An educational toy brand sells build-it-yourself kits to parents and school clubs, and has them made under contract. It wants a wooden walking animal robot kit for children from eight years up. A child should build it at a table in an afternoon, see how the legs work, switch it on by a switch whose action is in plain view, and watch it walk forwards. It has no steering or control. It must stand by itself wherever it stops, with or without cells.

The kit is a cheap product, so cost matters a great deal. It is used indoors, on tables and smooth floors. Children will press on it, pull cells out carelessly and hold a leg while it runs. They will also take it apart and build it again. The cells are the buyer's own and are not in the box. Nobody should have to solder, use wet glue or own more than a screwdriver, and the robot must not be able to walk backwards because of a wiring mistake.

| Target | Limit |
|---|---|
| Kits a year | 30,000 |
| Built size, leads included, switch in any position | 200 long x 110 wide x 130 mm high |
| Mass without cells | at most 110 g |
| Supply | two AA cells (IEC R6, 14.5 x 50.5 mm), 3 V |
| Power while walking | at most 0.6 W |
| Speed on a level table | at least 40 mm/s |
| Hand pressing on the cells' holder | 15 N |
| Pull when a cell is levered out | 15 N upward, at either end |
| Leg held fast while running | no damage |
| Push needed for any fit | at most 70 N |
| Toy safety | ISO 8124-1 and IEC 62115 |

---

**What has to walk**

Two AA cells weigh 47 g, so with a 95 g body the robot weighs about 142 g, or 1.4 N. That is light enough for a very small motor, but it also means little grip under each foot.

Four legs would look most like an animal. They also need twelve more links and their pins, which a cheap kit can't carry. Two legs alone would need balancing. I take two legs in front and two free wheels behind: both wheels and one foot always touch the floor. By my tally the centre of mass lies 28 mm behind the crank shaft with cells and 20 mm without. With the loaded foot furthest back, the edge of the support triangle crosses the middle line about 9 mm behind the shaft, so the robot stands in both cases.

The simplest leg is a bar on a crank, but a 10 mm crank would lift the foot 20 mm for 20 mm of travel, and the body would bob. A Jansen-type linkage flattens the path. With a 10 mm crank, rods of 33.5 and 38 mm and a hip 34.5 mm ahead of the shaft, the toe travels about 28 mm and lifts about 8 mm.

The lower half of the leg is nearly a parallelogram, and there lies its trap. The distance from knee to front joint peaks at 50.2 mm. A foot edge of 29 mm, equal to the triangle's, plus the 21.5 mm bar would reach 50.5 mm; 0.3 mm from straight, pin play could let the ankle snap through. I make the foot edge 30.5 mm, which leaves 1.8 mm.

**One motor, and not a fast one**

Two motors would double the current and let the legs drift out of step. One gear motor with a shaft out of both sides drives both cranks, half a turn apart. A bought TT unit does this, with two flats on each shaft end.

A loaded foot carries up to a third of the weight, about 0.47 N. With a friction of 0.8 it can push 0.38 N. At its fastest the foot moves about 20 mm per radian of crank, so the crank needs at most about 0.38 x 0.020 = 0.008 N m. The 1:120 version gives 1.5 mN m x 120 x 55 % = 0.1 N m stalled, and I rate it at a quarter of that.

Speed is limited by grip. Each step hurries and slows the body by roughly 20 mm x (crank speed)²: at 60 rpm that takes 0.142 x 0.79 = 0.11 N, but at 120 rpm 0.45 N, which is more than the grip there is. So 60 rpm it is.

**Stacking the leg**

All links are 3 mm plywood. Solid wood would split along the grain at the eyes, where only 2.4 mm stands round a hole. Laser cutting needs no tools for the eighteen wooden pieces and leaves 2.2 mm holes that serve as bearings on 2 mm pins. The sheet may come up to 3.3 mm thick, so the frame's slots are 3.5 mm wide.

Each leg lies in three layers with 0.2 mm between them: triangle and foot plate inside, then upper rod and short bars, then the lower rod. Triangle and foot share a plane and pass about 3.5 mm apart at the closest. A 7 mm sleeve on the hip rod sets the leg out beyond the crank disc. On the crank pin, a collar fills the layer that the triangle takes elsewhere. The hip rod and all leg pins end 0.1 mm inside their outer collars, so that no bare end can jab a child. A knee pin passes three layers and is 13 mm long; at the other joints it would stand out by 3.1 mm, so those have a pin of 9.8 mm.

With a leg held fast, 0.1 N m at 10 mm is 10 N on the crank pin when the rod stands square to the crank. On the lower rod, 8.4 mm out from the disc, that bends the pin with 84 N mm, or 84 / 0.785 = 107 MPa. Cold-headed low-carbon wire stands that.

The axle is worse off. A hand pressing straight above it puts (15 + 1) / 2 = 8 N on each wheel, 30 mm outside the side plate: 241 N mm and 307 MPa. Soft wire would take a bend, so axle and hip rod are C45, hardened to 38 HRC and plated.

**A frame that a child can square up**

The gear case is 18.8 mm wide and sets the gap between two side plates, held by two M3 bolts. A spacer ties their tails. Two cross plates, screwed to a nylon post between them, tie the struts above the axle. Axle and hip rod go in before the nuts are tightened, so they line the plates up. The hip rod runs in moulded ABS strips, about 8 mm of bearing each.

Push fits must suit a child's hands and ordinary moulding tolerances. A plain tight bore would swing from loose to immovable, so discs and rims have a bore that only guides, with small crush ribs that grip. I estimate 25 N for a crank pin, 35 N for a wheel or collar and 60 N for a disc on its shaft. Discs and rims are polypropylene and collars HDPE, all injection moulded, since their ribs and lands come free with the mould; the disc's groove takes slides, and so does the rim's tyre seat, which has no draft. The tyres are pressed rubber. A die-cut rubber pad on each toe stands at least 0.5 mm below the wood, so the toe's wood never touches the floor.

**Cells on top**

The cells go on top, where they can be changed and the switch is seen. The holder is bought complete, with an open knife switch and two leads. A keyed two-pole plug fixes the polarity, and so the direction of walking.

Levering a cell out pulls 15 N at the end of the holder. With one screw at the tail, the deck would be prised up. Instead it drops over a hooked tab on each side plate and slides 2.5 mm forward under it; the screw then locks it, and is pulled only when a cell is levered out at the tail, with 15 x 47 / 41.5 = 17 N. A pull at the front puts 15 x 49 / 26.6 = 28 N on the hooks, up to 24 N of it on the one nearer the cell. At the nose's full 2.5 mm that is 60 N mm on a root 3 x 2.2 mm, or 25 MPa. The foam tape under the holder is 3 mm thick, which carries the holder 0.5 mm clear of the hooks.

The holder reaches 21 mm behind the axle, and a hand pressing there would tip the robot onto its tail. So a skid 8 mm deep runs back from the foot of each side plate's strut, and stays 1 mm off the floor when the nose nods highest. It touches down at a tilt of 2.7 degrees, 31.6 mm behind the axle, while the holder's top edge has swung back to 24.5 mm. The skids then carry 15 x 24.5 / 31.6 = 11.6 N. If one takes it all, that is 11.6 x 24.1 = 280 N mm at the strut, or 280 / 32 = 8.7 MPa, about a third of what a hook bears.

**Building and service**

Strips go on the side plates first, then gear motor, spacer, bolts, axle and hip rod, cross plates, wheels and discs. Each leg is built on the robot link by link, with a slip of card under each collar to leave play. The plug goes in while the motor is still open from above; then come deck, screw, tape and holder. With the cells out, a screwdriver reaches the deck's screw through the opening in the holder's floor, so the motor can be reached without peeling the tape. The collars pull off again.

**Against the brief**

- Size: met. About 180 mm over the lead loop and the foremost joint, 96 mm over the tyres, 117 mm with the switch blade upright.
- Mass: met by tally, 95 g.
- Supply: met, two AA cells in series.
- Power: about 3 V x 0.15 A = 0.45 W; to be tested.
- Speed: to be tested. In half a turn the loaded foot goes back by about 22 mm and its round pad rolls on by 3 mm, so two steps a second give about 50 mm/s, less any slip.
- Standing by itself: met by tally; to be confirmed by weighing.
- Hand load: to be tested. The axle holds: even all 16 N on one wheel gives 614 MPa, and C45 at 38 HRC yields at about 1,000 MPa. The skids catch a push behind it; a leg under a push at the holder's front is to be tested.
- Cell pull: not yet shown. The hooks' 25 MPa has still to be set against the plywood's strength at their sharp inner corners. They, the tape, with about 0.2 MPa at its worst corner, and the tail screw's grip in its post are to be tested.
- Leg held fast: to be tested, because the rod force rises above 10 N as rod and crank come into line. That peak, and how hot the stalled motor gets on 3 V x 0.6 A = 1.8 W, must be worked out first.
- Push fits: to be tested; the disc, at 60 N, is closest to the limit.
- Screwdriver only, no solder or wet glue: met, but the nuts are held by fingers, and whether they stay tight is to be tested.
- An afternoon's build: to be tested.
- Taking apart and building again: to be tested, because crush ribs grip less each time.
- Walking direction: met for the wiring, by the keyed plug. Two cells both put in backwards would still reverse it, so the holder needs plus contacts that only a cell's nub can reach; the model lacks them.
- Toy safety: not yet met, and to be tested. There is no fuse, so a short could burn a child: before release, a resettable one that carries the stalled motor's 0.6 A must go between the two cells, its rating and its seat in the holder still to be worked out. The model doesn't have it yet.
- Volume: every process suits 30,000 kits. Cost: not costed.

Four more weak spots stay open. The shaft's flats and the disc's four pin holes also let a child fit the cranks in step or a quarter turn apart, and then the robot won't walk as it should; the building guide must make the child check that the two crank pins point opposite ways. The ankle's 1.8 mm margin depends on well-cut holes, whose tolerance is still to be set. The leads loop 31 mm behind the tail where they can snag, and must be shortened or clipped in. Short of pulling a cell out, lifting the blade is the only way to stop the robot; whether that will do is a question for the brand.

design.py (build123d, millimetres) builds the pieces and their assembly, and ends with product, the parts list, where each made piece names the folder of its shop programs. Its other words: bodies: what moves as one, the first standing still; joins: how the copies of a body hold; joints: a tree, each at 0 in the pose drawn; stops: copies that meet at the end of a range; loops: pins that close a linkage; rolls: how it runs on the floor; cables: drawn only; order: each copy with the way it comes from, and how far; show: about six seconds of the product at work; along: threaded on before the wire is fixed; bends: pressed aside as the other moves; carries: the load of its use; yearly: how many are made in a year; spec: the ratings, loads, sizes and flows of such a product; drives: what moves each axis; balances: it walks, flies, swims or balances. Part 1 of 2:

FILE: design.py
"""Plywood walker: one gear motor cranks two Jansen-type front legs, and two wheels trail behind."""
from math import acos, asin, atan2, cos, degrees, hypot, radians, sin, tan

from build123d import *


# Places on the body are (forward, up) from the output shaft; widths are measured from the middle plane.
RIGHT, LEFT = 1, -1
SIDES = (RIGHT, LEFT)
LOW = (Align.CENTER, Align.CENTER, Align.MIN)
DRAFT = 0.6  # degrees, on moulded walls
LEAD_IN = 0.3
PLAY = 0.2  # in slots and pivots, and between the layers of a leg
PLY, PLY_MOST = 3, 3.3  # the sheet, and the thickest that is supplied
SLOT_W = PLY_MOST + PLAY
PIN_D = 2
PIVOT_D = PIN_D + PLAY

# A child pushes the kit together. Rims and discs grip by crush ribs in a bore that only guides, and collars by a short land
GUIDE_D, RIB_R, RIB_LEAD = PIN_D + 0.05, 0.2, 0.6
PIN_RIBS, PIN_RIB_AT, CREST_D = 3, 1.12, 1.92  # the crests are 0.25 wide, an eighth of the bore in all
CRANK_RIB_L, AXLE_RIB_L = 2.3, 3.6  # about 25 N to push a crank pin home, and 35 N a wheel
COLLAR_BORE, COLLAR_LAND = 1.9, 1.3  # about 35 N

# Leg linkage
CRANK_R, CRANK_ANGLE = 10, -54
HIP = (34.5, -6.5)
UPPER_ROD, LOWER_ROD, SHORT_BAR, BAR_W = 33.5, 38, 21.5, 7.5
TRIANGLE_UP, TRIANGLE_OUT, TRIANGLE_ANGLE = 30, 29, 88
FOOT_OUT = 30.5  # longer than the triangle's edge, so that the ankle stays 30 degrees off its dead centre
EYE_R, EYE_BLEND, TRIANGLE_BULGE, TRIANGLE_FLARE = 3.5, 1.5, 3, 2.2
TRIANGLE_WINDOW, WINDOW_BULGE, WINDOW_R = ((5.3, 4.2), (21.5, 4.4), (6, 20.5)), 0.9, 1
TOE, TOE_R = (-2, -27.8), 2.8  # from the knee, along and across the foot plate's top edge
TOE_ARC = (-32, -115, 158)
FOOT_ROOT, FOOT_CROWN, FOOT_INSTEP, FOOT_HEEL = 3, 0.5, (13.3, -12), (-1, -14)
PAD_AT, PAD_D, PAD_T = (-2.5, -26.7), 9, 2
JOINT_PIN_L, KNEE_PIN_L, CRANK_PIN_L, PIN_HEAD_D, PIN_HEAD_H = 9.8, 13, 19.8, 3.5, 0.8  # each ends 0.1 inside its collar
COLLAR_D, COLLAR_L = 5, 3.5
HIP_ROD_L = 70.6  # ends 0.1 inside its collars
STRIP_W, STRIP_T, STRIP_PITCH, STRIP_HOLES = 5, 6, 5, 4
SPIGOT_D, SPIGOT_L = 4.2, 2.5  # centres the strip in the side plate
SLEEVE_D, SLEEVE_L = 6, 7
SMALL_PILOT, SMALL_CLEAR = 1.65, 2.4  # for 2.2 mm tapping screws

# The bought TT gear motor: its case and shaft
BOX_HALF_W, BOX_HALF_H, BOX_FRONT, BOX_REAR, BOX_R = 9.4, 11.2, 11.3, -26.3, 4
NECK_END, NECK_R, NECK_FLAT = -37.3, 11.1, 8.5
BOLT_AT, BOLT_PITCH, BOLT_HOLE = -20, 17.5, 3.2
BOLTS = [(BOLT_AT, s * BOLT_PITCH / 2) for s in SIDES]
NOSE_TAB, NOSE_TAB_T, NOSE_TAB_HOLE = 5, 2.6, 2.8
NUB_AT, NUB_D, NUB_H = -11.25, 4, 1.8
HOOK_AT, HOOK_L, HOOK_W, HOOK_TOP, HOOK_LIP, HOOK_GAP, HOOK_WINDOW = -31, 2.5, 5, 11, 0.8, 1, 1.5
SHAFT_D, SHAFT_FLATS, SHAFT_L, SHAFT_FLAT_L, SHAFT_CORE_D = 5.4, 3.7, 37, 7.5, 1.6
SHAFT_BORE = SHAFT_D + PLAY / 2
CRANK_RPM, STALL_TORQUE = 60, 0.1  # unloaded at 3 V, and N m

# Its size 130 motor and strap
MOTOR_D, MOTOR_FLATS, CAN_L, CAP_L, MOTOR_BOSS_D, MOTOR_BOSS_L = 20.1, 15.1, 20, 5, 6.15, 1.6
MOTOR_REAR = BOX_REAR - CAN_L - CAP_L
STRAP_W, STRAP_T, STRAP_R, STRAP_BAR, STRAP_EYE = 11, 0.7, 1.5, 2.5, (5.5, HOOK_W + 0.4)
STRAP_HALF = NECK_FLAT + 0.15
STRAP_LEG = HOOK_AT + STRAP_BAR - MOTOR_REAR

# Its socket, on a carrier that is soldered to the tags, and the holder's plug: JST PH, two poles 2 apart
TAG_AT, TAG_W, TAG_T, TAG_L = 7.6, 1.6, 0.3, 2.4
CARRIER, CARRIER_T, CARRIER_R = (18.2, 20), 1, 1
PH_AT, PH_BODY, PH_H, PH_WALL, PH_DEPTH = (6.8, 6), (4.5, 5.9), 6, 0.5, 4.85  # its place is (right, up)
PH_PITCH, PH_PIN, PH_PIN_L, PH_KEY_W, PLUG_HEAD_L, PLUG_GRIP = 2, 0.5, 3.4, 1, 2, 0.04
PH_MOUTH = tuple(size - 2 * PH_WALL for size in PH_BODY)
PH_FACE = MOTOR_REAR - STRAP_T - CARRIER_T - PH_H

# Wooden frame
PLATE_IN = BOX_HALF_W
PLATE_OUT = PLATE_IN + PLY
SLOT_PITCH = 2 * PLATE_IN + PLY_MOST  # the gear case fixes the plates' inner faces, so a thick sheet grows outward
PLATE_TAIL, PLATE_NOSE, PLATE_H, PLATE_EAR_R, PLATE_FILLET = -76, 57, 22.5, 4, 2
AXLE, STRUT_W, STRUT_END, STRUT_R = (-51, -44), 15, -50.5, 7
SKID, SKID_W = (-32, -8.5), 8  # its round end, from the axle: 1 clear of the floor when the nose nods highest
MOTOR_WINDOWS = ((-51, -39, 10), (-39, -29, 12))  # from, to, height
SHAFT_CLEAR, NUB_CLEAR, SCREW_CLEAR = 7, 4.4, 3.2
POST_AT, POST_D, POST_PILOT = -65, 7, 1.75
POST_L = PLATE_H / 2 - PLY / 2
TAIL_TAB, TAIL_FRONT = 6, -56.5
DECK_W, DECK_FRONT, DECK_EAR_R, CORNER = 30, -23.5, 4.5, 2
CATCH_REAR, CATCH_FRONT, CATCH_REACH, CATCH_T = -37, -30, 2.5, 2.2  # a hooked tab on each plate holds the deck's front down
CROSS_W, CROSS_H, CROSS_AT, CROSS_TAB = 30, 14.5, -29.5, 5

# Crank disc, from the inner end of its hub
DISC_AT, DISC_D, DISC_RIM, DISC_RIM_IN, DISC_LIP, DISC_GROOVE = 13, 36, (5, 10), 15.4, 1, 1.4
DISC_WEB, DISC_TOP, DISC_HUB_D, DISC_NAVE_D, DISC_RIB = (5.7, 7.5), 12, 9.4, 7.6, (1, 1.5)
DISC_BOSS_D = 3.8
DISC_RINGS, DISC_HUB_ROOT = (CRANK_R / 2, CRANK_R), 0.8
DISC_BEAD_R, DISC_BEAD_W, DISC_BEAD_H = 13, 1, 0.4  # on its inner face
SOCKET_L, SOCKET_PLAY, SOCKET_R = SHAFT_L / 2 - DISC_AT, 0.1, 0.5
SOCKET_RIB_PITCH, SOCKET_RIB_L, SOCKET_BITE = 2.4, 4, 0.04  # about 60 N to push on, and under 10 MPa in the hub
LAYERS = [PLATE_OUT + STRIP_T + SLEEVE_L + PLAY / 2 + k * (PLY + PLAY) for k in range(4)]  # inner faces

# Wheels, from their inner face
AXLE_L, WHEEL_AT, WHEEL_D, WHEEL_W = 88, 37, 28, 11
RIM_R, RIM_WALL, RIM_SHOULDER, RIM_LIP_R, RIM_HUB_D, RIM_HUB_OUT = 12, 1.1, 9.3, 10.3, 5, 2
SPOKES, SPOKE_BACK, SPOKE_FACE, SPOKE_DISH, SPOKE_HUB_R = 5, 7.3, 9.4, 0.7, 3.8
SPOKE_OUTER, SPOKE_INNER = ((2.6, 1.4), (6.5, 3), (9.3, 3)), ((9.6, 2), (7, 1.7), (5, 0))
SPOKE_DIMPLE_AT, SPOKE_DIMPLE_D, RIM_RIB_T, RIM_RIB_FROM = 3.3, 1.3, 1, 3
TYRE_STRETCH = 0.025
WALL_RING_R, WALL_RING_W, WALL_RING_DEPTH = 11.5, 0.4, 0.2  # a fine line round the outer wall
TYRE_SHOULDER, TREAD_BLOCKS, TREAD_ROWS, TREAD_W, TREAD_DEPTH, TREAD_SLANT = 1.4, 20, 4, 0.5, 0.4, 20

# The bought holder for two AA cells (IEC R6, 14.5 x 50.5) with its knife switch, from the middle of its underside
HOLDER_AT, HOLDER_L, HOLDER_W, HOLDER_H, HOLDER_R = -43, 58, 33, 14, 3.5
HOLDER_FLOOR, HOLDER_WALL, HOLDER_END, HOLDER_SIDE_H = 0.6, 1.3, 1.6, 6.2
SEAM_AT, SEAM_W, SEAM_DEPTH = 1, 0.2, 0.1  # across each end wall
CELL_D, CELL_PITCH = 14.5, 15
CELL_Z = HOLDER_FLOOR + CELL_D / 2
END_FACE = HOLDER_L / 2 - HOLDER_END
CLIP_SPAN, CLIP_TOP, CLIP_R, CLIP_FLANK = (8.5, 25), 12.8, 2.5, 84
CLIP_LEAN, CLIP_BOW = 2.7, 0.7  # a cell of 14 to 14.5 springs the clips 0.3 to 1.1 aside to pass its neighbour, and up to 0.2 once seated
RIDGE_L, RIDGE_H, RIDGE_W, RIDGE_HOLE_D, RIDGE_HOLE_PITCH = 36, 3.8, 9, 2.2, 7.3
NOTCH_AT, NOTCH_W, NOTCH_H, FLOOR_GAP = 2, 2, 3.4, (6.6, 8.5)
RECESS_D, RECESS_DEPTH = 7.5, 0.6
EYELET_D, EYELET_BORE, EYELET_HEAD_D, EYELET_HEAD_H, STAR_D, STAR_T, PETALS = 2.5, 1.8, 4, 0.8, 6, 0.35, 6
EYELET_HOLE = EYELET_D + PLAY / 2
CORE_D, CORE_TIP, CORE_TIP_RISE, STAR_TURNS = 0.4, 4.2, 0.9, (30, 120)  # a lead's end in each rear star
TAPE, TAPE_T, TAPE_R = (18, 34), 3, 1  # between the two catches
BLADE_L, BLADE_W, BLADE_T, BLADE_EYE_R, BLADE_DOWN, BLADE_UP = 33.5, 6, 0.5, 4, 27, 90
BLADE_RIB_AT, BLADE_RIB_L, BLADE_RIB_W, BLADE_RIB_H = 20.5, 14, 1, 0.5
SIDE_EDGE = (HOLDER_W / 2 - HOLDER_WALL - CELL_PITCH / 2, CELL_Z - HOLDER_SIDE_H)  # out and down from the pivot: it stops the open blade
BLADE_TRAVEL = round(180 - BLADE_DOWN - degrees(asin(BLADE_W / 2 / hypot(*SIDE_EDGE)) - atan2(SIDE_EDGE[1], SIDE_EDGE[0])), 1)
WASHER_D, WASHER_T, WASHER_FITTED = 6, 0.3, 0.6  # bowed 0.7 high when free, so it clamps the blade with about 27 N, and the tip needs 0.7 N
CONTACT_T, CONTACT_EYE_R, FINGER_AT, FINGER_W, FINGER_H, FINGER_LIP, LIP_ANGLE, LIP_R = 0.3, 3.6, 6.2, 2.2, 4, 1.6, 30, 0.8
CONTACT_SEAT = BLADE_T - 0.2  # the finger is sprung 0.2 against the blade
SEAT_R = CELL_PITCH * sin(radians(BLADE_DOWN)) - BLADE_W / 2  # the closed blade rests on the contact's seat
LEDGE_T = 0.7  # the contact's straight foot stands on a ledge, which keeps it from turning
SPRING_WIRE, SPRING_PITCH, SPRING_START = 0.5, 2.4, 90  # the springs stand free in the empty holder; a cell presses each in by about 7, with 4.5 N
SPRING_FLAT, SPRING_CONE = (1.6, 1.6, 2.7), (3.8, 3.6, 3.4, 3.2, 3, 2.8, 2.6, 2.5)  # radii of its half turns; the eyelet's head passes the last
EYELET_GRIP = HOLDER_END - RECESS_DEPTH + BLADE_T
LONG_EYELET_GRIP = EYELET_GRIP + WASHER_FITTED
HOLDER_Z = PLATE_H / 2 + PLY + TAPE_T
LEAD_D = 1.4


def polar(r, angle, origin=(0, 0)):
    return origin[0] + r * cos(radians(angle)), origin[1] + r * sin(radians(angle))


def heading(a, b):
    return degrees(atan2(b[1] - a[1], b[0] - a[0]))


def bowed(a, b, rise):
    """Three points of an arc from a to b that bows to the left by rise."""
    return a, polar(rise, heading(a, b) + 90, ((a[0] + b[0]) / 2, (a[1] + b[1]) / 2)), b


def lean(height):
    return height * tan(radians(DRAFT))


def core_hole(d, depth):
    """A moulded hole that runs up from each current location and narrows to d."""
    Cone(d / 2 + lean(depth), d / 2, depth, align=LOW, mode=Mode.SUBTRACT)


def crush_rib(length, way):
    """A round rib that runs from each current location along way x z, and ends in a lead-in."""
    with Locations(Rot(0 if way > 0 else 180, 0, 0)):
        Cylinder(RIB_R, length, align=LOW)
        with Locations((0, 0, length)):
            Cone(RIB_R, RIB_R / 2, RIB_LEAD, align=LOW)


def eye_corners(outline, eyes):
    """The corners where an outline runs into its round eyes."""
    corners = [v for v in outline.vertices() if any(abs(hypot(v.X - x, v.Y - y) - EYE_R) < 0.01 for x, y in eyes)]
    rims = [e for e in outline.edges().filter_by(GeomType.CIRCLE) if abs(e.radius - EYE_R) > 0.01]
    return [v for v in corners if any(e.distance_to(v) < 0.01 for e in rims)]


def turned(points):
    """The half section (radius, height) of a round piece."""
    with BuildSketch(Plane.XZ, mode=Mode.PRIVATE) as section:
        with BuildLine():
            Polyline(*points, close=True)
        make_face()
    return section.sketch


def flatted(d, flats):
    """A circle with two flats."""
    with BuildSketch(mode=Mode.PRIVATE) as outline:
        Circle(d / 2)
        Rectangle(d + 1, flats, mode=Mode.INTERSECT)
    return outline.sketch


# ---------------------------------------------------------------- plywood

def make_side_plate():
    with BuildPart() as plate:
        with BuildSketch() as outline:
            with Locations(((PLATE_TAIL + PLATE_NOSE) / 2, 0)):
                SlotOverall(PLATE_NOSE - PLATE_TAIL, PLATE_H)
            with Locations((AXLE[0], STRUT_END / 2)):
                RectangleRounded(STRUT_W, -STRUT_END, STRUT_R)
            armpits = [v for v in outline.vertices() if abs(v.Y + PLATE_H / 2) < 0.01 and abs(v.X - AXLE[0]) < STRUT_W / 2 + 0.01]
            fillet(armpits, PLATE_FILLET)
            with Locations(*BOLTS):
                Circle(PLATE_EAR_R)
            # The skid catches a push behind the axle, and lies low enough for a cross plate to slide in over it.
            with Locations((AXLE[0] + SKID[0] / 2, AXLE[1] + SKID[1] / 2)):
                SlotCenterToCenter(hypot(*SKID), SKID_W, rotation=heading((0, 0), SKID))
            # The deck drops over this catch and slides forward under its nose; its screw then locks it.
            throat, tip = PLATE_H / 2 + PLY_MOST, CATCH_REAR - CATCH_REACH
            Polygon((CATCH_REAR, 0), (CATCH_FRONT, 0), (CATCH_FRONT, throat + CATCH_T), (tip, throat + CATCH_T),
                    (tip, throat + LEAD_IN), (tip + 2 * LEAD_IN, throat), (CATCH_REAR, throat), align=None)
            # The cross plates lie in notches of the strut, on a tab that is left standing in each.
            for s in SIDES:
                with Locations([(AXLE[0] + s * (POST_L + PLY) / 2, CROSS_AT + k * (CROSS_H + PLAY + CROSS_TAB) / 4) for k in SIDES]):
                    Rectangle(PLY, (CROSS_H + PLAY - CROSS_TAB) / 2, mode=Mode.SUBTRACT)
            for start, end, height in MOTOR_WINDOWS:
                with Locations(((start + end) / 2, 0)):
                    Rectangle(end - start, height, mode=Mode.SUBTRACT)
            with Locations((POST_AT, (PLY - SLOT_W) / 2)):
                Rectangle(TAIL_TAB + PLAY, SLOT_W, mode=Mode.SUBTRACT)
        extrude(amount=PLY)
        Hole(SHAFT_CLEAR / 2)
        with Locations((NUB_AT, 0)):
            Hole(NUB_CLEAR / 2)
        with Locations(*BOLTS):
            Hole(SCREW_CLEAR / 2)
        with Locations(AXLE):
            Hole(PIVOT_D / 2)
        with Locations(HIP):
            Hole((SPIGOT_D + PLAY) / 2)
        with Locations(*STRIP_SCREWS):
            Hole(SMALL_CLEAR / 2)
    return plate.part


def make_deck():
    length = DECK_FRONT - POST_AT
    with BuildPart() as deck:
        with BuildSketch():
            with Locations((0, length / 2)):
                RectangleRounded(DECK_W, length, CORNER)
            with Locations((0, (CATCH_REAR + CATCH_FRONT + CATCH_REACH) / 2 - POST_AT)), GridLocations(SLOT_PITCH, 0, 2, 1):
                Rectangle(SLOT_W, CATCH_FRONT - CATCH_REAR + CATCH_REACH + 2 * PLAY, mode=Mode.SUBTRACT)
            Circle(DECK_EAR_R)
        extrude(amount=PLY)
        Hole(SMALL_CLEAR / 2)
    return deck.part


def make_tail_spacer():
    with BuildPart() as spacer:
        with BuildSketch():
            with Locations((0, (PLATE_TAIL + TAIL_FRONT) / 2 - POST_AT)):
                Rectangle(2 * PLATE_IN, TAIL_FRONT - PLATE_TAIL)
            Rectangle(2 * PLATE_OUT, TAIL_TAB)
        extrude(amount=PLY)
        Hole(SMALL_CLEAR / 2)
    return spacer.part


def make_cross_plate():
    with BuildPart() as plate:
        with BuildSketch():
            RectangleRounded(CROSS_W, CROSS_H, CORNER)
            with GridLocations(SLOT_PITCH, 0, 2, 1):
                Rectangle(SLOT_W, CROSS_TAB + PLAY, mode=Mode.SUBTRACT)
        extrude(amount=PLY)
        Hole(SMALL_CLEAR / 2)
    return plate.part


def make_triangle():
    hip, front, top = (0, 0), (TRIANGLE_OUT, 0), polar(TRIANGLE_UP, TRIANGLE_ANGLE)
    root = (-TRIANGLE_FLARE, -TRIANGLE_FLARE)
    front_root, top_root = (front[0], -TRIANGLE_FLARE), (top[0] - TRIANGLE_FLARE, top[1])
    with BuildPart() as triangle:
        with BuildSketch() as outline:
            with BuildLine():
                ThreePointArc(*bowed(top, front, TRIANGLE_BULGE))
                Line(front, front_root)
                ThreePointArc(*bowed(root, front_root, TRIANGLE_FLARE))
                ThreePointArc(*bowed(top_root, root, TRIANGLE_FLARE))
                Line(top_root, top)
            make_face()
            with Locations(hip, front, top):
                Circle(EYE_R)
            fillet(eye_corners(outline, (hip, front, top)), EYE_BLEND)
        extrude(amount=PLY)
        with BuildSketch() as window:
            corner, right, upper = TRIANGLE_WINDOW
            with BuildLine():
                ThreePointArc(*bowed(upper, right, WINDOW_BULGE))
                ThreePointArc(*bowed(corner, right, WINDOW_BULGE / 2))
                ThreePointArc(*bowed(upper, corner, WINDOW_BULGE / 2))
            make_face()
            fillet(window.vertices(), WINDOW_R)
        extrude(amount=PLY, mode=Mode.SUBTRACT)
        with Locations(hip, front, top):
            Hole(PIVOT_D / 2)
    return triangle.part


def make_foot_plate():
    knee, front = (0, 0), (FOOT_OUT, 0)
    knee_root, front_root = (-FOOT_ROOT, 0), (front[0], -FOOT_ROOT)
    toe_front, toe_tip, toe_rear = (polar(TOE_R, angle, TOE) for angle in TOE_ARC)
    with BuildPart() as foot:
        with BuildSketch() as outline:
            with BuildLine():
                ThreePointArc(*bowed(knee_root, front, FOOT_CROWN))
                Line(front, front_root)
                ThreePointArc(front_root, FOOT_INSTEP, toe_front)
                ThreePointArc(toe_front, toe_tip, toe_rear)
                ThreePointArc(toe_rear, FOOT_HEEL, knee_root)
            make_face()
            with Locations(knee, front):
                Circle(EYE_R)
            fillet(eye_corners(outline, (knee, front)), EYE_BLEND)
        extrude(amount=PLY)
        with Locations(knee, front):
            Hole(PIVOT_D / 2)
    return foot.part


def bar(length):
    with BuildPart() as link:
        with BuildSketch():
            with Locations((length / 2, 0)):
                SlotCenterToCenter(length, BAR_W)
        extrude(amount=PLY)
        with Locations((0, 0), (length, 0)):
            Hole(PIVOT_D / 2)
    return link.part


def make_upper_rod():
    return bar(UPPER_ROD)


def make_lower_rod():
    return bar(LOWER_ROD)


def make_short_bar():
    return bar(SHORT_BAR)


# ---------------------------------------------------------------- pins, rods and small mouldings

def headed_pin(length):
    """The head's underside lies at z = 0, and the shank points up."""
    with BuildPart() as pin:
        Cylinder(PIN_D / 2, length, align=LOW)
        chamfer(pin.edges().sort_by(Axis.Z)[-1], LEAD_IN)
        with Locations((0, 0, -PIN_HEAD_H)):
            Cylinder(PIN_HEAD_D / 2, PIN_HEAD_H, align=LOW)
        fillet(pin.edges().sort_by(Axis.Z)[0], LEAD_IN)
    return pin.part


def make_joint_pin():
    return headed_pin(JOINT_PIN_L)


def make_knee_pin():
    return headed_pin(KNEE_PIN_L)


def make_crank_pin():
    return headed_pin(CRANK_PIN_L)


def rod(length):
    with BuildPart() as wire:
        Cylinder(PIN_D / 2, length)
        chamfer(wire.edges().filter_by(GeomType.CIRCLE), LEAD_IN)
    return wire.part


def make_axle():
    return rod(AXLE_L)


def make_hip_rod():
    return rod(HIP_ROD_L)


def bush(d, bore, length, edge):
    with BuildPart() as ring:
        with BuildSketch():
            Circle(d / 2)
        extrude(amount=length, taper=DRAFT)
        fillet(ring.edges().sort_by(Axis.Z)[-1], edge)
        Hole(bore / 2)
        chamfer([e for e in ring.edges().filter_by(GeomType.CIRCLE) if e.radius < bore / 2 + 0.01], LEAD_IN)
    return ring.part


def make_collar():
    """Its bore flares to both ends from the land, so it goes on either way round."""
    r, land, flare = COLLAR_D / 2, COLLAR_BORE / 2, (COLLAR_L - COLLAR_LAND) / 2
    with BuildPart() as collar:
        revolve(turned([(land + LEAD_IN, 0), (r, 0), (r - lean(COLLAR_L), COLLAR_L), (land + LEAD_IN, COLLAR_L), (land, COLLAR_L - flare), (land, flare)]), Axis.Z)
        fillet(collar.faces().sort_by(Axis.Z)[-1].outer_wire().edges(), 0.5)
    return collar.part


def make_hip_sleeve():
    return bush(SLEEVE_D, PIVOT_D, SLEEVE_L, 0.3)


def make_post():
    return bush(POST_D, POST_PILOT, POST_L, 0.3)


def make_hip_strip():
    span = (STRIP_HOLES - 1) * STRIP_PITCH
    with BuildPart() as strip:
        with BuildSketch():
            with Locations((span / 2, 0)):
                SlotCenterToCenter(span, STRIP_W)
        extrude(amount=STRIP_T, taper=DRAFT)
        with BuildSketch():
            Circle(SPIGOT_D / 2)
        extrude(amount=-SPIGOT_L, taper=DRAFT)
        chamfer(strip.edges().sort_by(Axis.Z)[0], LEAD_IN)
        Hole(PIVOT_D / 2)  # the hip rod slides through, and its two collars locate it
        with Locations([(k * STRIP_PITCH, 0) for k in range(1, STRIP_HOLES)]):
            core_hole(SMALL_PILOT, STRIP_T)
        chamfer([e for e in strip.edges().filter_by(GeomType.CIRCLE) if e.radius < PIVOT_D / 2 + 0.01], LEAD_IN)
    return strip.part


def make_foot_pad():
    with BuildPart() as pad:
        Cylinder(PAD_D / 2, PAD_T, align=LOW)
    return pad.part


def make_crank_disc():
    r, (back, face), (web_back, web_face) = DISC_D / 2, DISC_RIM, DISC_WEB
    middle = (back + face) / 2
    with BuildPart() as disc:
        revolve(turned([
            (0, 0), (DISC_HUB_D / 2 - lean(web_back), 0), (DISC_HUB_D / 2, web_back),
            (DISC_BEAD_R - DISC_BEAD_W / 2, web_back), (DISC_BEAD_R - DISC_BEAD_W / 4, web_back - DISC_BEAD_H),
            (DISC_BEAD_R + DISC_BEAD_W / 4, web_back - DISC_BEAD_H), (DISC_BEAD_R + DISC_BEAD_W / 2, web_back), (DISC_RIM_IN - LEAD_IN, web_back), (DISC_RIM_IN, back),
            (r, back), (r, back + DISC_LIP), (r - DISC_GROOVE, middle - LEAD_IN), (r - DISC_GROOVE, middle + LEAD_IN), (r, face - DISC_LIP), (r, face),
            (DISC_RIM_IN + LEAD_IN, face), (DISC_RIM_IN - LEAD_IN, web_face), (0, web_face)]), Axis.Z)
        fillet([e for e in disc.edges().filter_by(GeomType.CIRCLE) if abs(e.radius - DISC_HUB_D / 2) < 0.01], DISC_HUB_ROOT)
        with BuildSketch(Plane.XY.offset(web_face)):
            with PolarLocations(0, 2, angular_range=180):
                Rectangle(2 * DISC_RIM_IN + 1, DISC_RIB[0])
        extrude(amount=DISC_RIB[1])
        for ring, count, d in ((0, 1, DISC_NAVE_D), *((ring, 4, DISC_BOSS_D) for ring in DISC_RINGS)):
            with Locations((0, 0, web_face)), PolarLocations(ring, count):
                Cone(d / 2 + lean(DISC_TOP - web_face), d / 2, DISC_TOP - web_face, align=LOW)
        with PolarLocations(CRANK_R, 4):
            Hole(GUIDE_D / 2)
        # The inner ring's holes lie over the hub and are blind
        for ring, count, floor in ((0, 1, SOCKET_L), (DISC_RINGS[0], 4, web_face), (CRANK_R, 4, web_back + LEAD_IN + CRANK_RIB_L + RIB_LEAD)):
            with PolarLocations(ring, count), Locations(Pos(0, 0, DISC_TOP) * Rot(180, 0, 0)):
                core_hole(GUIDE_D, DISC_TOP - floor)
        chamfer([e for e in disc.edges().filter_by(GeomType.CIRCLE) if e.radius < GUIDE_D and abs(e.arc_center.Z - web_back) < 0.01], LEAD_IN)
        # Each outer hole takes a crank pin, whose head and inner collar locate it.
        with Locations((0, 0, web_back + LEAD_IN)), PolarLocations(CRANK_R, 4):
            with PolarLocations(PIN_RIB_AT, PIN_RIBS):
                crush_rib(CRANK_RIB_L, 1)
            Hole(CREST_D / 2)
        # Socket for the TT gear motor's shaft, 5.4 with flats 3.7 apart: two ribs on each flat and one on each round side
        with BuildSketch(Plane.XY.offset(SOCKET_L)) as socket:
            add(flatted(SHAFT_D + SOCKET_PLAY, SHAFT_FLATS + SOCKET_PLAY))
            fillet([v for v in socket.vertices() if abs(v.Y) > 1], SOCKET_R)
        extrude(amount=-SOCKET_L, taper=-DRAFT, mode=Mode.SUBTRACT)
        chamfer(disc.faces().sort_by(Axis.Z)[0].inner_wires()[0].edges(), LEAD_IN)
        with Locations((0, 0, SOCKET_L)):
            with GridLocations(SOCKET_RIB_PITCH, SHAFT_FLATS + 2 * (RIB_R - SOCKET_BITE), 2, 2):
                crush_rib(SOCKET_RIB_L, -1)
            with GridLocations(SHAFT_D + 2 * (RIB_R - SOCKET_BITE), 0, 2, 1):
                crush_rib(SOCKET_RIB_L, -1)
    return disc.part


# ---------------------------------------------------------------- wheels

def make_rim():
    inner, lip = RIM_R - RIM_WALL, RIM_LIP_R - RIM_WALL
    with BuildPart() as rim:
        with BuildSketch(Plane.XY.offset(SPOKE_BACK)):
            with BuildSketch(mode=Mode.PRIVATE) as fork:
                with BuildLine():
                    Line((SPOKE_OUTER[0][0], 0), SPOKE_OUTER[0])
                    ThreePointArc(*SPOKE_OUTER)
                    Line(SPOKE_OUTER[-1], SPOKE_INNER[0])
                    ThreePointArc(*SPOKE_INNER)
                    mirror(about=Plane.XZ)
                make_face()
            with PolarLocations(0, SPOKES):
                add(fork.sketch)
            Circle(SPOKE_HUB_R)
        extrude(amount=SPOKE_FACE - SPOKE_BACK)
        revolve(turned([(0, SPOKE_FACE - SPOKE_DISH), (SPOKE_HUB_R / 2, SPOKE_FACE - SPOKE_DISH), (SPOKE_INNER[1][0], SPOKE_FACE), (0, SPOKE_FACE)]), Axis.Z, mode=Mode.SUBTRACT)
        with Locations((0, 0, SPOKE_FACE)), PolarLocations(SPOKE_DIMPLE_AT, SPOKES):
            Cylinder(SPOKE_DIMPLE_D / 2, 2 * (SPOKE_DISH + 0.2), mode=Mode.SUBTRACT)
        revolve(turned([
            (inner, 0), (RIM_R, 0), (RIM_R, RIM_SHOULDER - LEAD_IN), (RIM_R - LEAD_IN, RIM_SHOULDER),
            (RIM_LIP_R, RIM_SHOULDER), (RIM_LIP_R - lean(WHEEL_W - RIM_SHOULDER), WHEEL_W), (lip + lean(WHEEL_W), WHEEL_W), (lip, SPOKE_BACK), (inner - lean(SPOKE_BACK), SPOKE_BACK)]), Axis.Z)
        with BuildSketch(Plane.XY.offset(SPOKE_BACK)):
            Circle(RIM_HUB_D / 2)
        extrude(amount=-(SPOKE_BACK + RIM_HUB_OUT), taper=DRAFT)
        with BuildSketch(Plane.XY.offset(SPOKE_BACK)):
            with PolarLocations((inner + RIM_HUB_D / 2) / 2, SPOKES):
                Rectangle(inner - RIM_HUB_D / 2 + 0.8, RIM_RIB_T + 2 * lean(SPOKE_BACK - RIM_RIB_FROM))
        extrude(amount=RIM_RIB_FROM - SPOKE_BACK, taper=DRAFT)
        with Locations((0, 0, -RIM_HUB_OUT)):
            Cylinder(GUIDE_D / 2, AXLE_L / 2 - WHEEL_AT + RIM_HUB_OUT, align=LOW, mode=Mode.SUBTRACT)
            core_hole(GUIDE_D, AXLE_L / 2 - WHEEL_AT + RIM_HUB_OUT - AXLE_RIB_L - RIB_LEAD)
        chamfer(rim.faces().sort_by(Axis.Z)[0].inner_wires()[0].edges(), LEAD_IN)
        # The axle's end seats on the floor of the bore.
        with Locations((0, 0, AXLE_L / 2 - WHEEL_AT)):
            with PolarLocations(PIN_RIB_AT, PIN_RIBS):
                crush_rib(AXLE_RIB_L, -1)
            Cylinder(CREST_D / 2, AXLE_L / 2 - WHEEL_AT, align=(Align.CENTER, Align.CENTER, Align.MAX), mode=Mode.SUBTRACT)
    return rim.part


def make_tyre():
    """As moulded: smaller inside than the rim that it is stretched on."""
    r, row = WHEEL_D / 2, WHEEL_W / TREAD_ROWS
    seat, lip = (radius * (1 - TYRE_STRETCH) for radius in (RIM_R, RIM_LIP_R))
    with BuildPart() as tyre:
        with BuildSketch(Plane.XZ) as section:
            with BuildLine():
                Polyline((seat, 0), (r, 0), (r, WHEEL_W), (lip, WHEEL_W), (lip, RIM_SHOULDER), (seat, RIM_SHOULDER), close=True)
            make_face()
            fillet(section.vertices().group_by(Axis.X)[-1], TYRE_SHOULDER)
            with Locations([(r, k * row) for k in range(1, TREAD_ROWS)]):
                Rectangle(2 * TREAD_DEPTH, TREAD_W, mode=Mode.SUBTRACT)
            with Locations((WALL_RING_R, WHEEL_W)):
                Rectangle(WALL_RING_W, 2 * WALL_RING_DEPTH, mode=Mode.SUBTRACT)
        revolve(axis=Axis.Z)
        # Cross grooves, staggered and slanting the other way from row to row
        for k in range(TREAD_ROWS):
            with Locations((0, 0, (k + 0.5) * row)), PolarLocations(r, TREAD_BLOCKS, start_angle=(k % 2 + 0.5) * 180 / TREAD_BLOCKS):
                Box(2 * (TREAD_DEPTH - 0.05), TREAD_W, row / cos(radians(TREAD_SLANT)), rotation=((-1) ** k * TREAD_SLANT, 0, 0), mode=Mode.SUBTRACT)
    return tyre.part



def make_output_shaft():
    with BuildPart() as shaft:
        extrude(flatted(SHAFT_D, SHAFT_FLATS), SHAFT_L / 2, both=True)
        ends = shaft.faces().sort_by(Axis.Z)
        chamfer(ends[0].edges() + ends[-1].edges(), LEAD_IN)
        Cylinder(SHAFT_D / 2, SHAFT_L - 2 * SHAFT_FLAT_L)
        with Locations(Pos(0, 0, -SHAFT_L / 2), Pos(0, 0, SHAFT_L / 2) * Rot(180, 0, 0)):
            core_hole(SHAFT_CORE_D, SHAFT_FLAT_L)
    return shaft.part


def case_half():
    """What both halves of the gear case share, from their joint face up."""
    with BuildPart() as half:
        with BuildSketch() as outline:
            with Locations(((BOX_FRONT + BOX_REAR) / 2, 0)):
                Rectangle(BOX_FRONT - BOX_REAR, 2 * BOX_HALF_H)
            fillet(outline.vertices().group_by(Axis.X)[-1], BOX_R)
        extrude(amount=BOX_HALF_W, taper=DRAFT)
        # The neck that holds the motor's can
        with BuildSketch(Plane.YZ.offset(BOX_REAR + 1)):
            add(flatted(2 * NECK_R, 2 * NECK_FLAT))
            split(bisect_by=Plane.XZ, keep=Keep.BOTTOM)
        extrude(amount=NECK_END - BOX_REAR - 1)
        extrude(Plane.YZ.offset(BOX_REAR) * flatted(MOTOR_D + PLAY / 2, MOTOR_FLATS + PLAY / 2), NECK_END - BOX_REAR, mode=Mode.SUBTRACT)
        with Locations((BOX_FRONT + (NOSE_TAB - 1) / 2, 0)):
            Box(NOSE_TAB + 1, NOSE_TAB, NOSE_TAB_T / 2, align=LOW)
        # The strap's hook, over the window that frees its lip
        with BuildSketch(Plane.XZ):
            Polygon((HOOK_AT - HOOK_L, NECK_FLAT), (HOOK_AT, NECK_FLAT), (HOOK_AT, NECK_FLAT + HOOK_GAP), (HOOK_AT + HOOK_LIP, NECK_FLAT + HOOK_GAP),
                    (HOOK_AT + HOOK_LIP, HOOK_TOP), (HOOK_AT - HOOK_L / 2, HOOK_TOP), (HOOK_AT - HOOK_L, NECK_FLAT + HOOK_GAP), align=None)
        extrude(amount=HOOK_W / 2, both=True)
        with Locations((HOOK_AT + HOOK_WINDOW / 2, 0)):
            Box(HOOK_WINDOW, HOOK_W, NECK_FLAT + HOOK_GAP, align=LOW, mode=Mode.SUBTRACT)
        Hole(SHAFT_BORE / 2)
        with Locations(*BOLTS):
            Hole(BOLT_HOLE / 2)
        with Locations((BOX_FRONT + NOSE_TAB / 2, 0)):
            Hole(NOSE_TAB_HOLE / 2)
    return half.part


def make_gear_case():
    return case_half()


def make_gear_cover():
    with BuildPart() as cover:
        add(case_half())
        with Locations((NUB_AT, 0, BOX_HALF_W)):
            Cone(NUB_D / 2, NUB_D / 2 - lean(NUB_H), NUB_H, align=LOW)
    return cover.part


def make_strap():
    """A clear band round the motor's end cap; z = 0 is the face that bears on the cap."""
    with BuildPart() as strap:
        for out, mode in ((STRAP_T, Mode.ADD), (0, Mode.SUBTRACT)):
            with BuildSketch(Plane.XZ) as flank:
                tip, root = STRAP_HALF + out, STRAP_HALF + out - lean(STRAP_LEG + out)
                Polygon((-root, -out), (root, -out), (tip, STRAP_LEG), (-tip, STRAP_LEG), align=None)
                fillet(flank.vertices().group_by(Axis.Y)[0], STRAP_R + out)
            extrude(amount=STRAP_W, both=True, mode=mode)
        with BuildSketch(Plane.XY.offset(-STRAP_T)):
            Rectangle(2 * MOTOR_D, STRAP_W)
        extrude(amount=STRAP_LEG + STRAP_T, taper=-DRAFT, mode=Mode.INTERSECT)
        Hole((MOTOR_BOSS_D + PLAY) / 2)
        with Locations((0, 0, STRAP_LEG - STRAP_BAR - STRAP_EYE[0] / 2)):
            Box(2 * MOTOR_D, STRAP_EYE[1], STRAP_EYE[0], mode=Mode.SUBTRACT)
    return strap.part


def make_motor_can():
    """From its front face."""
    with BuildPart() as can:
        extrude(flatted(MOTOR_D, MOTOR_FLATS), -CAN_L)
        chamfer(can.faces().sort_by(Axis.Z)[-1].edges(), 0.5)
    return can.part


def make_motor_cap():
    with BuildPart() as cap:
        extrude(flatted(MOTOR_D, MOTOR_FLATS), -CAP_L)
        fillet(cap.faces().sort_by(Axis.Z)[0].edges(), 1)
        with Locations((0, 0, -CAP_L - MOTOR_BOSS_L)):
            Cylinder(MOTOR_BOSS_D / 2, MOTOR_BOSS_L, align=LOW)
    return cap.part


def make_motor_tag():
    with BuildPart() as tag:
        Box(TAG_W, TAG_T, TAG_L, align=LOW)
    return tag.part


def make_motor_socket():
    """The carrier stands on z = 0, and the header opens upward."""
    with BuildPart() as socket:
        with BuildSketch():
            RectangleRounded(*CARRIER, CARRIER_R)
            Circle((MOTOR_BOSS_D + PLAY) / 2, mode=Mode.SUBTRACT)
            with GridLocations(0, 2 * TAG_AT, 1, 2):
                Rectangle(TAG_W, TAG_T, mode=Mode.SUBTRACT)
        extrude(amount=CARRIER_T)
        with Locations((*PH_AT, CARRIER_T)):
            Box(*PH_BODY, PH_H, align=LOW)
        with Locations((*PH_AT, CARRIER_T + PH_H - PH_DEPTH)):
            Box(*PH_MOUTH, PH_DEPTH, align=LOW, mode=Mode.SUBTRACT)
            Box(PH_BODY[0] / 2, PH_KEY_W, PH_DEPTH, align=(Align.MAX, Align.CENTER, Align.MIN), mode=Mode.SUBTRACT)
            with GridLocations(0, PH_PITCH, 1, 2):
                Box(PH_PIN, PH_PIN, PH_PIN_L, align=LOW)
    return socket.part


# ---------------------------------------------------------------- the bought cell holder, with its knife switch and plug

def make_plug():
    """Its head stands on z = 0. The rib enters the slot of the header, which fixes the polarity and so the way that it walks."""
    with BuildPart() as plug:
        with Locations((0, 0, -PH_DEPTH)):
            Box(PH_MOUTH[0], PH_MOUTH[1] + PLUG_GRIP, PH_DEPTH, align=LOW)
            chamfer(plug.edges().group_by(Axis.Z)[0], LEAD_IN)
            Box(PH_BODY[0] / 2, PH_KEY_W - PLAY, PH_DEPTH, align=(Align.MAX, Align.CENTER, Align.MIN))
            with GridLocations(0, PH_PITCH, 1, 2):
                Box(PH_PIN, PH_PIN, PH_PIN_L + PLAY, align=LOW, mode=Mode.SUBTRACT)
        Box(*PH_BODY, PLUG_HEAD_L, align=LOW)
    return plug.part


def make_holder():
    side, inside, cell = HOLDER_W / 2, HOLDER_W / 2 - HOLDER_WALL, CELL_PITCH / 2
    clip_mid, clip_l = sum(CLIP_SPAN) / 2, CLIP_SPAN[1] - CLIP_SPAN[0]
    with BuildPart() as holder:
        with BuildSketch(Plane.XZ) as end:
            Polygon((lean(HOLDER_SIDE_H) - side, 0), (side - lean(HOLDER_SIDE_H), 0), (side, HOLDER_SIDE_H), (side - lean(HOLDER_SIDE_H), HOLDER_H),
                    (lean(HOLDER_SIDE_H) - side, HOLDER_H), (-side, HOLDER_SIDE_H), align=None)
            fillet(end.vertices().group_by(Axis.Y)[-1], HOLDER_R)
        extrude(amount=HOLDER_L / 2, both=True)
        with BuildSketch(Plane.XY.offset(HOLDER_FLOOR)):
            Rectangle(2 * (inside - lean(CELL_D / 2)), 2 * (END_FACE - lean(CELL_D / 2)))
        extrude(amount=HOLDER_H, taper=-DRAFT, mode=Mode.SUBTRACT)
        with BuildSketch(Plane.XY.offset(HOLDER_SIDE_H)):
            Rectangle(HOLDER_W + 2, 2 * (END_FACE - lean(CELL_Z - HOLDER_SIDE_H)))
        extrude(amount=HOLDER_H, taper=-DRAFT, mode=Mode.SUBTRACT)
        # Four clips lean over the cells, each above a window in the floor.
        with BuildPart(mode=Mode.PRIVATE) as clip:
            with BuildSketch(Plane.XZ):
                with BuildLine():
                    ThreePointArc(*bowed((side - CLIP_LEAN, CLIP_TOP), (side, HOLDER_SIDE_H), CLIP_BOW))
                    Line((side, HOLDER_SIDE_H), (inside, HOLDER_SIDE_H))
                    ThreePointArc(*bowed((inside - CLIP_LEAN, CLIP_TOP), (inside, HOLDER_SIDE_H), CLIP_BOW))
                    Line((inside - CLIP_LEAN, CLIP_TOP), (side - CLIP_LEAN, CLIP_TOP))
                make_face()
            extrude(amount=clip_l, both=True)
            with BuildSketch(Plane.YZ) as flank:
                with Locations((0, (HOLDER_SIDE_H + CLIP_TOP) / 2)):
                    Trapezoid(clip_l, CLIP_TOP - HOLDER_SIDE_H, CLIP_FLANK)
                fillet(flank.vertices().group_by(Axis.Y)[-1], CLIP_R)
            extrude(amount=HOLDER_W, mode=Mode.INTERSECT)
        with GridLocations(0, 2 * clip_mid, 1, 2), PolarLocations(0, 2):
            add(clip.part)
        with GridLocations(2 * inside - CLIP_LEAN - PLAY - lean(CELL_D / 2), 2 * clip_mid, 2, 2):
            Box(CLIP_LEAN + PLAY - lean(CELL_D / 2), clip_l, HOLDER_FLOOR, align=LOW, mode=Mode.SUBTRACT)
        # The ridge between the cells, with three fixing holes
        with BuildPart():
            with BuildSketch(Plane.XY.offset(HOLDER_FLOOR)):
                Rectangle(RIDGE_W, RIDGE_L)
            extrude(amount=RIDGE_H - HOLDER_FLOOR, taper=DRAFT)
            with Locations([(s * cell, 0, CELL_Z) for s in SIDES]):
                Cylinder(CELL_D / 2, HOLDER_L, rotation=(90, 0, 0), mode=Mode.SUBTRACT)
        with GridLocations(0, RIDGE_HOLE_PITCH, 1, 3):
            Hole(RIDGE_HOLE_D / 2)
        # Seats of the switch contact and of the rear plus eyelet
        for way, radius, height in ((1, SEAT_R, CONTACT_SEAT), (-1, EYELET_HEAD_D / 2 + 0.5, BLADE_T)):
            with BuildSketch(Plane((-cell, way * (END_FACE - height), CELL_Z), x_dir=(1, 0, 0), z_dir=(0, -1, way * lean(1)))):
                Circle(radius)
                Rectangle(2 * radius, CELL_Z - HOLDER_FLOOR / 2, align=(Align.CENTER, Align.MAX))
            extrude(amount=-way * (height + PLAY))
        with Locations((-cell - CONTACT_EYE_R, END_FACE + PLAY, HOLDER_FLOOR)):
            Box(CONTACT_EYE_R + FINGER_AT, PLAY + LEDGE_T, CELL_D / 2 - CONTACT_EYE_R, align=(Align.MIN, Align.MAX, Align.MIN))
        with Locations((0, 0, SEAM_AT)), GridLocations(0, HOLDER_L, 1, 2):
            Box(HOLDER_W, 2 * SEAM_DEPTH, SEAM_W, mode=Mode.SUBTRACT)
        with Locations([(s * cell, 0, CELL_Z) for s in SIDES]):
            Cylinder(EYELET_HOLE / 2, HOLDER_L, rotation=(90, 0, 0), mode=Mode.SUBTRACT)
            with GridLocations(0, HOLDER_L, 1, 2):
                Cylinder(RECESS_D / 2, 2 * RECESS_DEPTH, rotation=(90, 0, 0), mode=Mode.SUBTRACT)
        # The leads leave by two notches, over a gap in the floor.
        with Locations([(s * NOTCH_AT, -END_FACE) for s in SIDES]):
            Box(NOTCH_W, 2 * HOLDER_END, NOTCH_H, align=LOW, mode=Mode.SUBTRACT)
        with Locations((0, FLOOR_GAP[1] / 2 - END_FACE + lean(CELL_D / 2))):
            Box(*FLOOR_GAP, HOLDER_FLOOR, align=LOW, mode=Mode.SUBTRACT)
    return holder.part


def make_tape():
    with BuildPart() as tape:
        with BuildSketch():
            RectangleRounded(*TAPE, TAPE_R)
        extrude(amount=TAPE_T)
    return tape.part


def make_blade():
    with BuildPart() as blade:
        with BuildSketch() as outline:
            with Locations(((BLADE_L - BLADE_W / 2) / 2, 0)):
                SlotCenterToCenter(BLADE_L - BLADE_W / 2, BLADE_W)
            Circle(BLADE_EYE_R)
            fillet([v for v in outline.vertices() if abs(abs(v.Y) - BLADE_W / 2) < 0.01 and v.X < BLADE_W], BLADE_W / 2)
        extrude(amount=BLADE_T)
        # An embossed rib stiffens it.
        for start, mode in ((BLADE_T, Mode.ADD), (0, Mode.SUBTRACT)):
            with BuildSketch(Plane.XY.offset(start)):
                with Locations((BLADE_RIB_AT, 0)):
                    SlotOverall(BLADE_RIB_L + 2 * BLADE_RIB_H, BLADE_RIB_W + 2 * BLADE_RIB_H)
            extrude(amount=BLADE_RIB_H, taper=45, mode=mode)
        Hole(EYELET_HOLE / 2)
    return blade.part


def make_spring_washer():
    """Bowed one way, as fitted: two sides of its rim bear on the blade, and the eyelet's head on its crown."""
    r, rise = WASHER_D / 2, WASHER_FITTED - WASHER_T
    bend = (r ** 2 + rise ** 2) / (2 * rise)
    with BuildPart() as washer:
        with BuildSketch(Plane.XZ):
            with Locations((0, rise - bend)):
                Circle(bend + WASHER_T)
                Circle(bend, mode=Mode.SUBTRACT)
        extrude(amount=WASHER_D, both=True)
        Cylinder(r, 2 * WASHER_D, mode=Mode.INTERSECT)
        Hole(EYELET_HOLE / 2)
    return washer.part


def make_contact():
    with BuildPart() as contact:
        with BuildSketch():
            Circle(CONTACT_EYE_R)
            with Locations((-CONTACT_EYE_R, -CONTACT_EYE_R)):
                Rectangle(CONTACT_EYE_R + FINGER_AT, CONTACT_EYE_R, align=Align.MIN)
            with Locations((FINGER_AT, -CONTACT_EYE_R)):
                Rectangle(FINGER_W, CONTACT_EYE_R + FINGER_H, align=(Align.CENTER, Align.MIN))
            Circle(EYELET_HOLE / 2, mode=Mode.SUBTRACT)
        extrude(amount=CONTACT_T)
        # The lip leads the blade in behind the finger.
        bend = Axis((0, FINGER_H, CONTACT_T + LIP_R), (1, 0, 0))
        tip = contact.faces().sort_by(Axis.Y)[-1]
        revolve(tip, bend, LIP_ANGLE)
        extrude(tip.rotate(bend, LIP_ANGLE), FINGER_LIP)
    return contact.part


def make_cell_spring():
    """A flat eye under the eyelet's head, then a cone that the cell's minus end presses in."""
    points, edge, z = [], SPRING_FLAT[0], SPRING_WIRE / 2
    for k, radius in enumerate(SPRING_FLAT + SPRING_CONE):
        way, rise = (-1) ** k, SPRING_PITCH / 2 * (k >= len(SPRING_FLAT))
        points += [(*polar(radius, 180 * k + a, (edge - way * radius, 0)), z + rise * a / 180) for a in range(0, 180, 30)]
        edge, z = edge - 2 * way * radius, z + rise
    with BuildPart() as spring:
        with BuildLine() as path:
            Spline(*points[SPRING_START // 30:], (edge, 0, z))
        with BuildSketch(Plane(path.line @ 0, z_dir=path.line % 0)):
            Circle(SPRING_WIRE / 2)
        sweep(is_frenet=True)
    return spring.part


def eyelet(grip):
    """As set: a domed head above z = 0, and the barrel's end split into a star."""
    with BuildPart() as rivet:
        Cylinder(EYELET_HEAD_D / 2, EYELET_HEAD_H, align=LOW)
        fillet(rivet.edges().sort_by(Axis.Z)[-1], 0.6)
        with Locations((0, 0, -grip - STAR_T)):
            Cylinder(EYELET_D / 2, grip + STAR_T, align=LOW)
        with BuildSketch(Plane.XY.offset(-grip)):
            with PolarLocations(STAR_D / 4 + 0.25, PETALS):
                SlotOverall(STAR_D / 2 - 0.5, 1.5)
        extrude(amount=-STAR_T)
        Hole(EYELET_BORE / 2)
    return rivet.part


def make_eyelet():
    """The lead's tinned end passes the wall with the barrel, is clinched in the star, and shows between two petals."""
    with BuildPart() as rivet:
        add(eyelet(EYELET_GRIP))
        with BuildLine(Plane.XZ.rotated((0, 0, 180 / PETALS))) as core:
            height = -EYELET_GRIP - CORE_D / 2
            TangentArc((EYELET_BORE / 2 + PLAY / 2, height), (CORE_TIP, height - CORE_TIP_RISE), tangent=(1, 0))
        with BuildSketch(Plane(core.line @ 0, z_dir=core.line % 0)):
            Circle(CORE_D / 2)
        sweep()
    return rivet.part


def make_long_eyelet():
    return eyelet(LONG_EYELET_GRIP)


# ---------------------------------------------------------------- standard parts

def pan_screw(d, length, head_d, head_h, point):
    with BuildPart() as screw:
        tip = (0.2, point) if point else (0.38 * d, 0.12 * d)
        revolve(turned([(0, -length), (tip[0], -length), (d / 2, tip[1] - length), (d / 2, 0), (head_d / 2, 0), (head_d / 2, head_h), (0, head_h)]), Axis.Z)
        fillet(screw.faces().sort_by(Axis.Z)[-1].edges(), 0.55 * head_h)
        with BuildSketch(Plane.XY.offset(head_h)):
            Rectangle(0.5 * head_d, 0.13 * head_d)
            Rectangle(0.13 * head_d, 0.5 * head_d)
        extrude(amount=-0.6 * head_h, mode=Mode.SUBTRACT)
    return screw.part


def make_bolt():
    return pan_screw(3, 30, 5.6, 2.4, 0)


def make_post_screw():
    return pan_screw(2.2, 7.5, 4.2, 1.8, 1.8)


def make_strip_screw():
    return pan_screw(2.2, 8, 4.2, 1.8, 1.8)


def make_nut():
    with BuildPart() as nut:
        with BuildSketch():
            RegularPolygon(2.75, 6, major_radius=False)
        extrude(amount=2.4)
        revolve(turned([(1.5, 0), (2.7, 0), (3.3, 0.35), (3.3, 2.05), (2.7, 2.4), (1.5, 2.4)]), Axis.Z, mode=Mode.INTERSECT)
    return nut.part


# ---------------------------------------------------------------- the pose

def meeting(a, to_a, b, to_b, hand):
    """Where a link of length to_a from a meets one of length to_b from b."""
    span = hypot(b[0] - a[0], b[1] - a[1])
    return polar(to_a, heading(a, b) + hand * degrees(acos((to_a ** 2 + span ** 2 - to_b ** 2) / (2 * to_a * span))), a)


def leg(crank):
    """The pivots of one leg at that crank angle."""
    pin = polar(CRANK_R, crank)
    top, knee = meeting(pin, UPPER_ROD, HIP, TRIANGLE_UP, 1), meeting(pin, LOWER_ROD, HIP, SHORT_BAR, -1)
    swing = heading(HIP, top) - TRIANGLE_ANGLE
    front = polar(TRIANGLE_OUT, swing, HIP)
    ankle = meeting(knee, FOOT_OUT, front, SHORT_BAR, -1)
    tread = heading(knee, ankle)
    return {"crank": crank, "swing": swing, "tread": tread, "pin": pin, "top": top, "knee": knee, "front": front, "ankle": ankle,
            "pad": polar(hypot(*PAD_AT), tread + heading((0, 0), PAD_AT), knee)}


def pitch(crank):
    """The body rests on both wheels and on the lower foot: how far its nose is then raised."""
    pads = [leg(crank + half)["pad"] for half in (0, 180)]
    return max(degrees(asin((PAD_D - WHEEL_D) / 2 / hypot(pad[0] - AXLE[0], pad[1] - AXLE[1]))) - heading(AXLE, pad) for pad in pads)


STRIP_SCREWS = [(HIP[0], HIP[1] + k * STRIP_PITCH) for k in (STRIP_HOLES - 2, STRIP_HOLES - 1)]
LEGS = {RIGHT: leg(CRANK_ANGLE), LEFT: leg(CRANK_ANGLE + 180)}

NOD_LIFT = 0.56
PITCH = pitch(CRANK_ANGLE) + NOD_LIFT
BODY = Pos(0, 0, WHEEL_D / 2) * Rot(PITCH, 0, 0) * Pos(0, -AXLE[0], -AXLE[1])
ACROSS = BODY * Plane.YZ.location
MOTOR = BODY * Plane((0, BOX_REAR, 0), x_dir=(0, 0, 1), z_dir=(0, 1, 0)).location
HOLDER = BODY * Pos(0, HOLDER_AT, HOLDER_Z)

def outward(s, at, width, turn=0):
    """The place of a piece whose z points out from the middle plane, on side s."""
    return ACROSS * Pos(*at, s * width) * Rot(0, 0, turn) * Rot(0 if s == RIGHT else 180, 0, 0)


def layer(s, at, width, turn=0):
    """The place of a plywood piece whose inner face lies at width."""
    return ACROSS * Pos(*at, width if s == RIGHT else -width - PLY) * Rot(0, 0, turn)


def link(s, start, end, k):
    return layer(s, start, LAYERS[k], heading(start, end))


def strut(way, out):
    """A place on the axis of the strut's post, facing forward (1) or back (-1)."""
    return BODY * Pos(0, AXLE[0] + way * out, CROSS_AT) * Rot(-90 * way, 0, 0)


def rearward(right, up, forward):
    """The place of a piece behind the motor, with its z to the rear."""
    return BODY * Pos(right, forward, up) * Rot(90, 0, 0)


def terminal(s, end, height):
    """A place on a cell's axis, that far in from the holder's front (1) or rear (-1) wall."""
    return HOLDER * Pos(s * CELL_PITCH / 2, end * (END_FACE - height), CELL_Z) * Rot(90 * end, 0, 0)


if __name__ == "__main__":
    side_plate, cross_plate, post, post_screw = make_side_plate(), make_cross_plate(), make_post(), make_post_screw()
    hip_strip, strip_screw, hip_sleeve, collar = make_hip_strip(), make_strip_screw(), make_hip_sleeve(), make_collar()
    bolt, nut, motor_tag = make_bolt(), make_nut(), make_motor_tag()
    crank_disc, crank_pin, joint_pin, knee_pin, foot_pad = make_crank_disc(), make_crank_pin(), make_joint_pin(), make_knee_pin(), make_foot_pad()
    triangle, foot_plate, upper_rod, lower_rod, short_bar = make_triangle(), make_foot_plate(), make_upper_rod(), make_lower_rod(), make_short_bar()
    rim, tyre, cell_spring, short_eyelet, long_eyelet = make_rim(), make_tyre(), make_cell_spring(), make_eyelet(), make_long_eyelet()
    pivots = (("top", 2), ("front", 2), ("knee", 3), ("ankle", 2))  # with the layers that each pin passes
    assembly = Compound(children=[
        *[layer(s, (0, 0), PLATE_IN) * side_plate for s in SIDES],  # Side plate
        BODY * Pos(0, POST_AT, PLATE_H / 2) * make_deck(),  # Deck-1
        BODY * Pos(0, POST_AT, -PLY / 2) * make_tail_spacer(),  # Tail spacer-1
        *[strut(way, POST_L / 2) * cross_plate for way in (-1, 1)],  # Cross plate
        BODY * Pos(0, POST_AT, PLY / 2) * post,  # Post-1
        strut(1, -POST_L / 2) * post,  # Post-2
        BODY * Pos(0, POST_AT, -PLY / 2) * Rot(180, 0, 0) * post_screw,  # Post screw-1
        BODY * Pos(0, POST_AT, PLATE_H / 2 + PLY) * post_screw,  # Post screw-2
        *[strut(way, POST_L / 2 + PLY) * post_screw for way in (-1, 1)],  # Post screw
        *[outward(LEFT, at, PLATE_OUT) * bolt for at in BOLTS],  # Bolt
        *[outward(RIGHT, at, PLATE_OUT, 30) * nut for at in BOLTS],  # Nut
        *[outward(s, HIP, PLATE_OUT, 90) * hip_strip for s in SIDES],  # Hip strip
        *[outward(-s, at, -PLATE_IN) * strip_screw for s in SIDES for at in STRIP_SCREWS],  # Strip screw
        outward(RIGHT, HIP, 0) * make_hip_rod(),  # Hip rod-1
        *[outward(s, HIP, PLATE_OUT + STRIP_T) * hip_sleeve for s in SIDES],  # Hip sleeve
        outward(RIGHT, (0, 0), 0) * make_gear_case(),  # Gear case-1
        outward(LEFT, (0, 0), 0) * make_gear_cover(),  # Gear cover-1
        outward(RIGHT, (0, 0), 0, CRANK_ANGLE) * make_output_shaft(),  # Output shaft-1
        MOTOR * make_motor_can(),  # Motor can-1
        MOTOR * Pos(0, 0, -CAN_L) * make_motor_cap(),  # Motor cap-1
        *[rearward(0, s * TAG_AT, MOTOR_REAR) * motor_tag for s in SIDES],  # Motor tag
        rearward(0, 0, MOTOR_REAR - STRAP_T) * make_motor_socket(),  # Motor socket-1
        rearward(*PH_AT, PH_FACE) * make_plug(),  # Plug-1
        MOTOR * Pos(0, 0, -CAN_L - CAP_L) * Rot(0, 0, 90) * make_strap(),  # Strap-1
        *[outward(s, (0, 0), DISC_AT, LEGS[s]["crank"]) * crank_disc for s in SIDES],  # Crank disc
        *[outward(s, LEGS[s]["pin"], DISC_AT + DISC_WEB[0]) * crank_pin for s in SIDES],  # Crank pin
        *[layer(s, HIP, LAYERS[0], LEGS[s]["swing"]) * triangle for s in SIDES],  # Triangle
        *[layer(s, LEGS[s]["knee"], LAYERS[0], LEGS[s]["tread"]) * foot_plate for s in SIDES],  # Foot plate
        *[outward(s, LEGS[s]["pad"], LAYERS[0] + PLY) * foot_pad for s in SIDES],  # Foot pad
        *[link(s, LEGS[s]["pin"], LEGS[s]["top"], 1) * upper_rod for s in SIDES],  # Upper rod
        *[link(s, LEGS[s]["pin"], LEGS[s]["knee"], 2) * lower_rod for s in SIDES],  # Lower rod
        *[link(s, HIP, LEGS[s]["knee"], 1) * short_bar for s in SIDES],  # Short bar
        *[link(s, LEGS[s]["front"], LEGS[s]["ankle"], 1) * short_bar for s in SIDES],  # Short bar
        *[outward(s, LEGS[s][at], LAYERS[0]) * joint_pin for at, k in pivots if k == 2 for s in SIDES],  # Joint pin
        *[outward(s, LEGS[s]["knee"], LAYERS[0]) * knee_pin for s in SIDES],  # Knee pin
        *[outward(s, LEGS[s][at], LAYERS[k]) * collar for at, k in pivots for s in SIDES],  # Collar
        *[outward(s, LEGS[s]["pin"], width) * collar for width in (DISC_AT + DISC_TOP, LAYERS[3]) for s in SIDES],  # Collar
        *[outward(s, at, width) * collar for at, width in ((HIP, LAYERS[2]), (AXLE, PLATE_OUT + PLAY)) for s in SIDES],  # Collar
        outward(RIGHT, AXLE, 0) * make_axle(),  # Axle-1
        *[outward(s, AXLE, WHEEL_AT) * rim for s in SIDES],  # Rim
        *[outward(s, AXLE, WHEEL_AT) * tyre for s in SIDES],  # Tyre
        HOLDER * Pos(0, 0, -TAPE_T) * make_tape(),  # Tape-1
        HOLDER * make_holder(),  # Holder-1
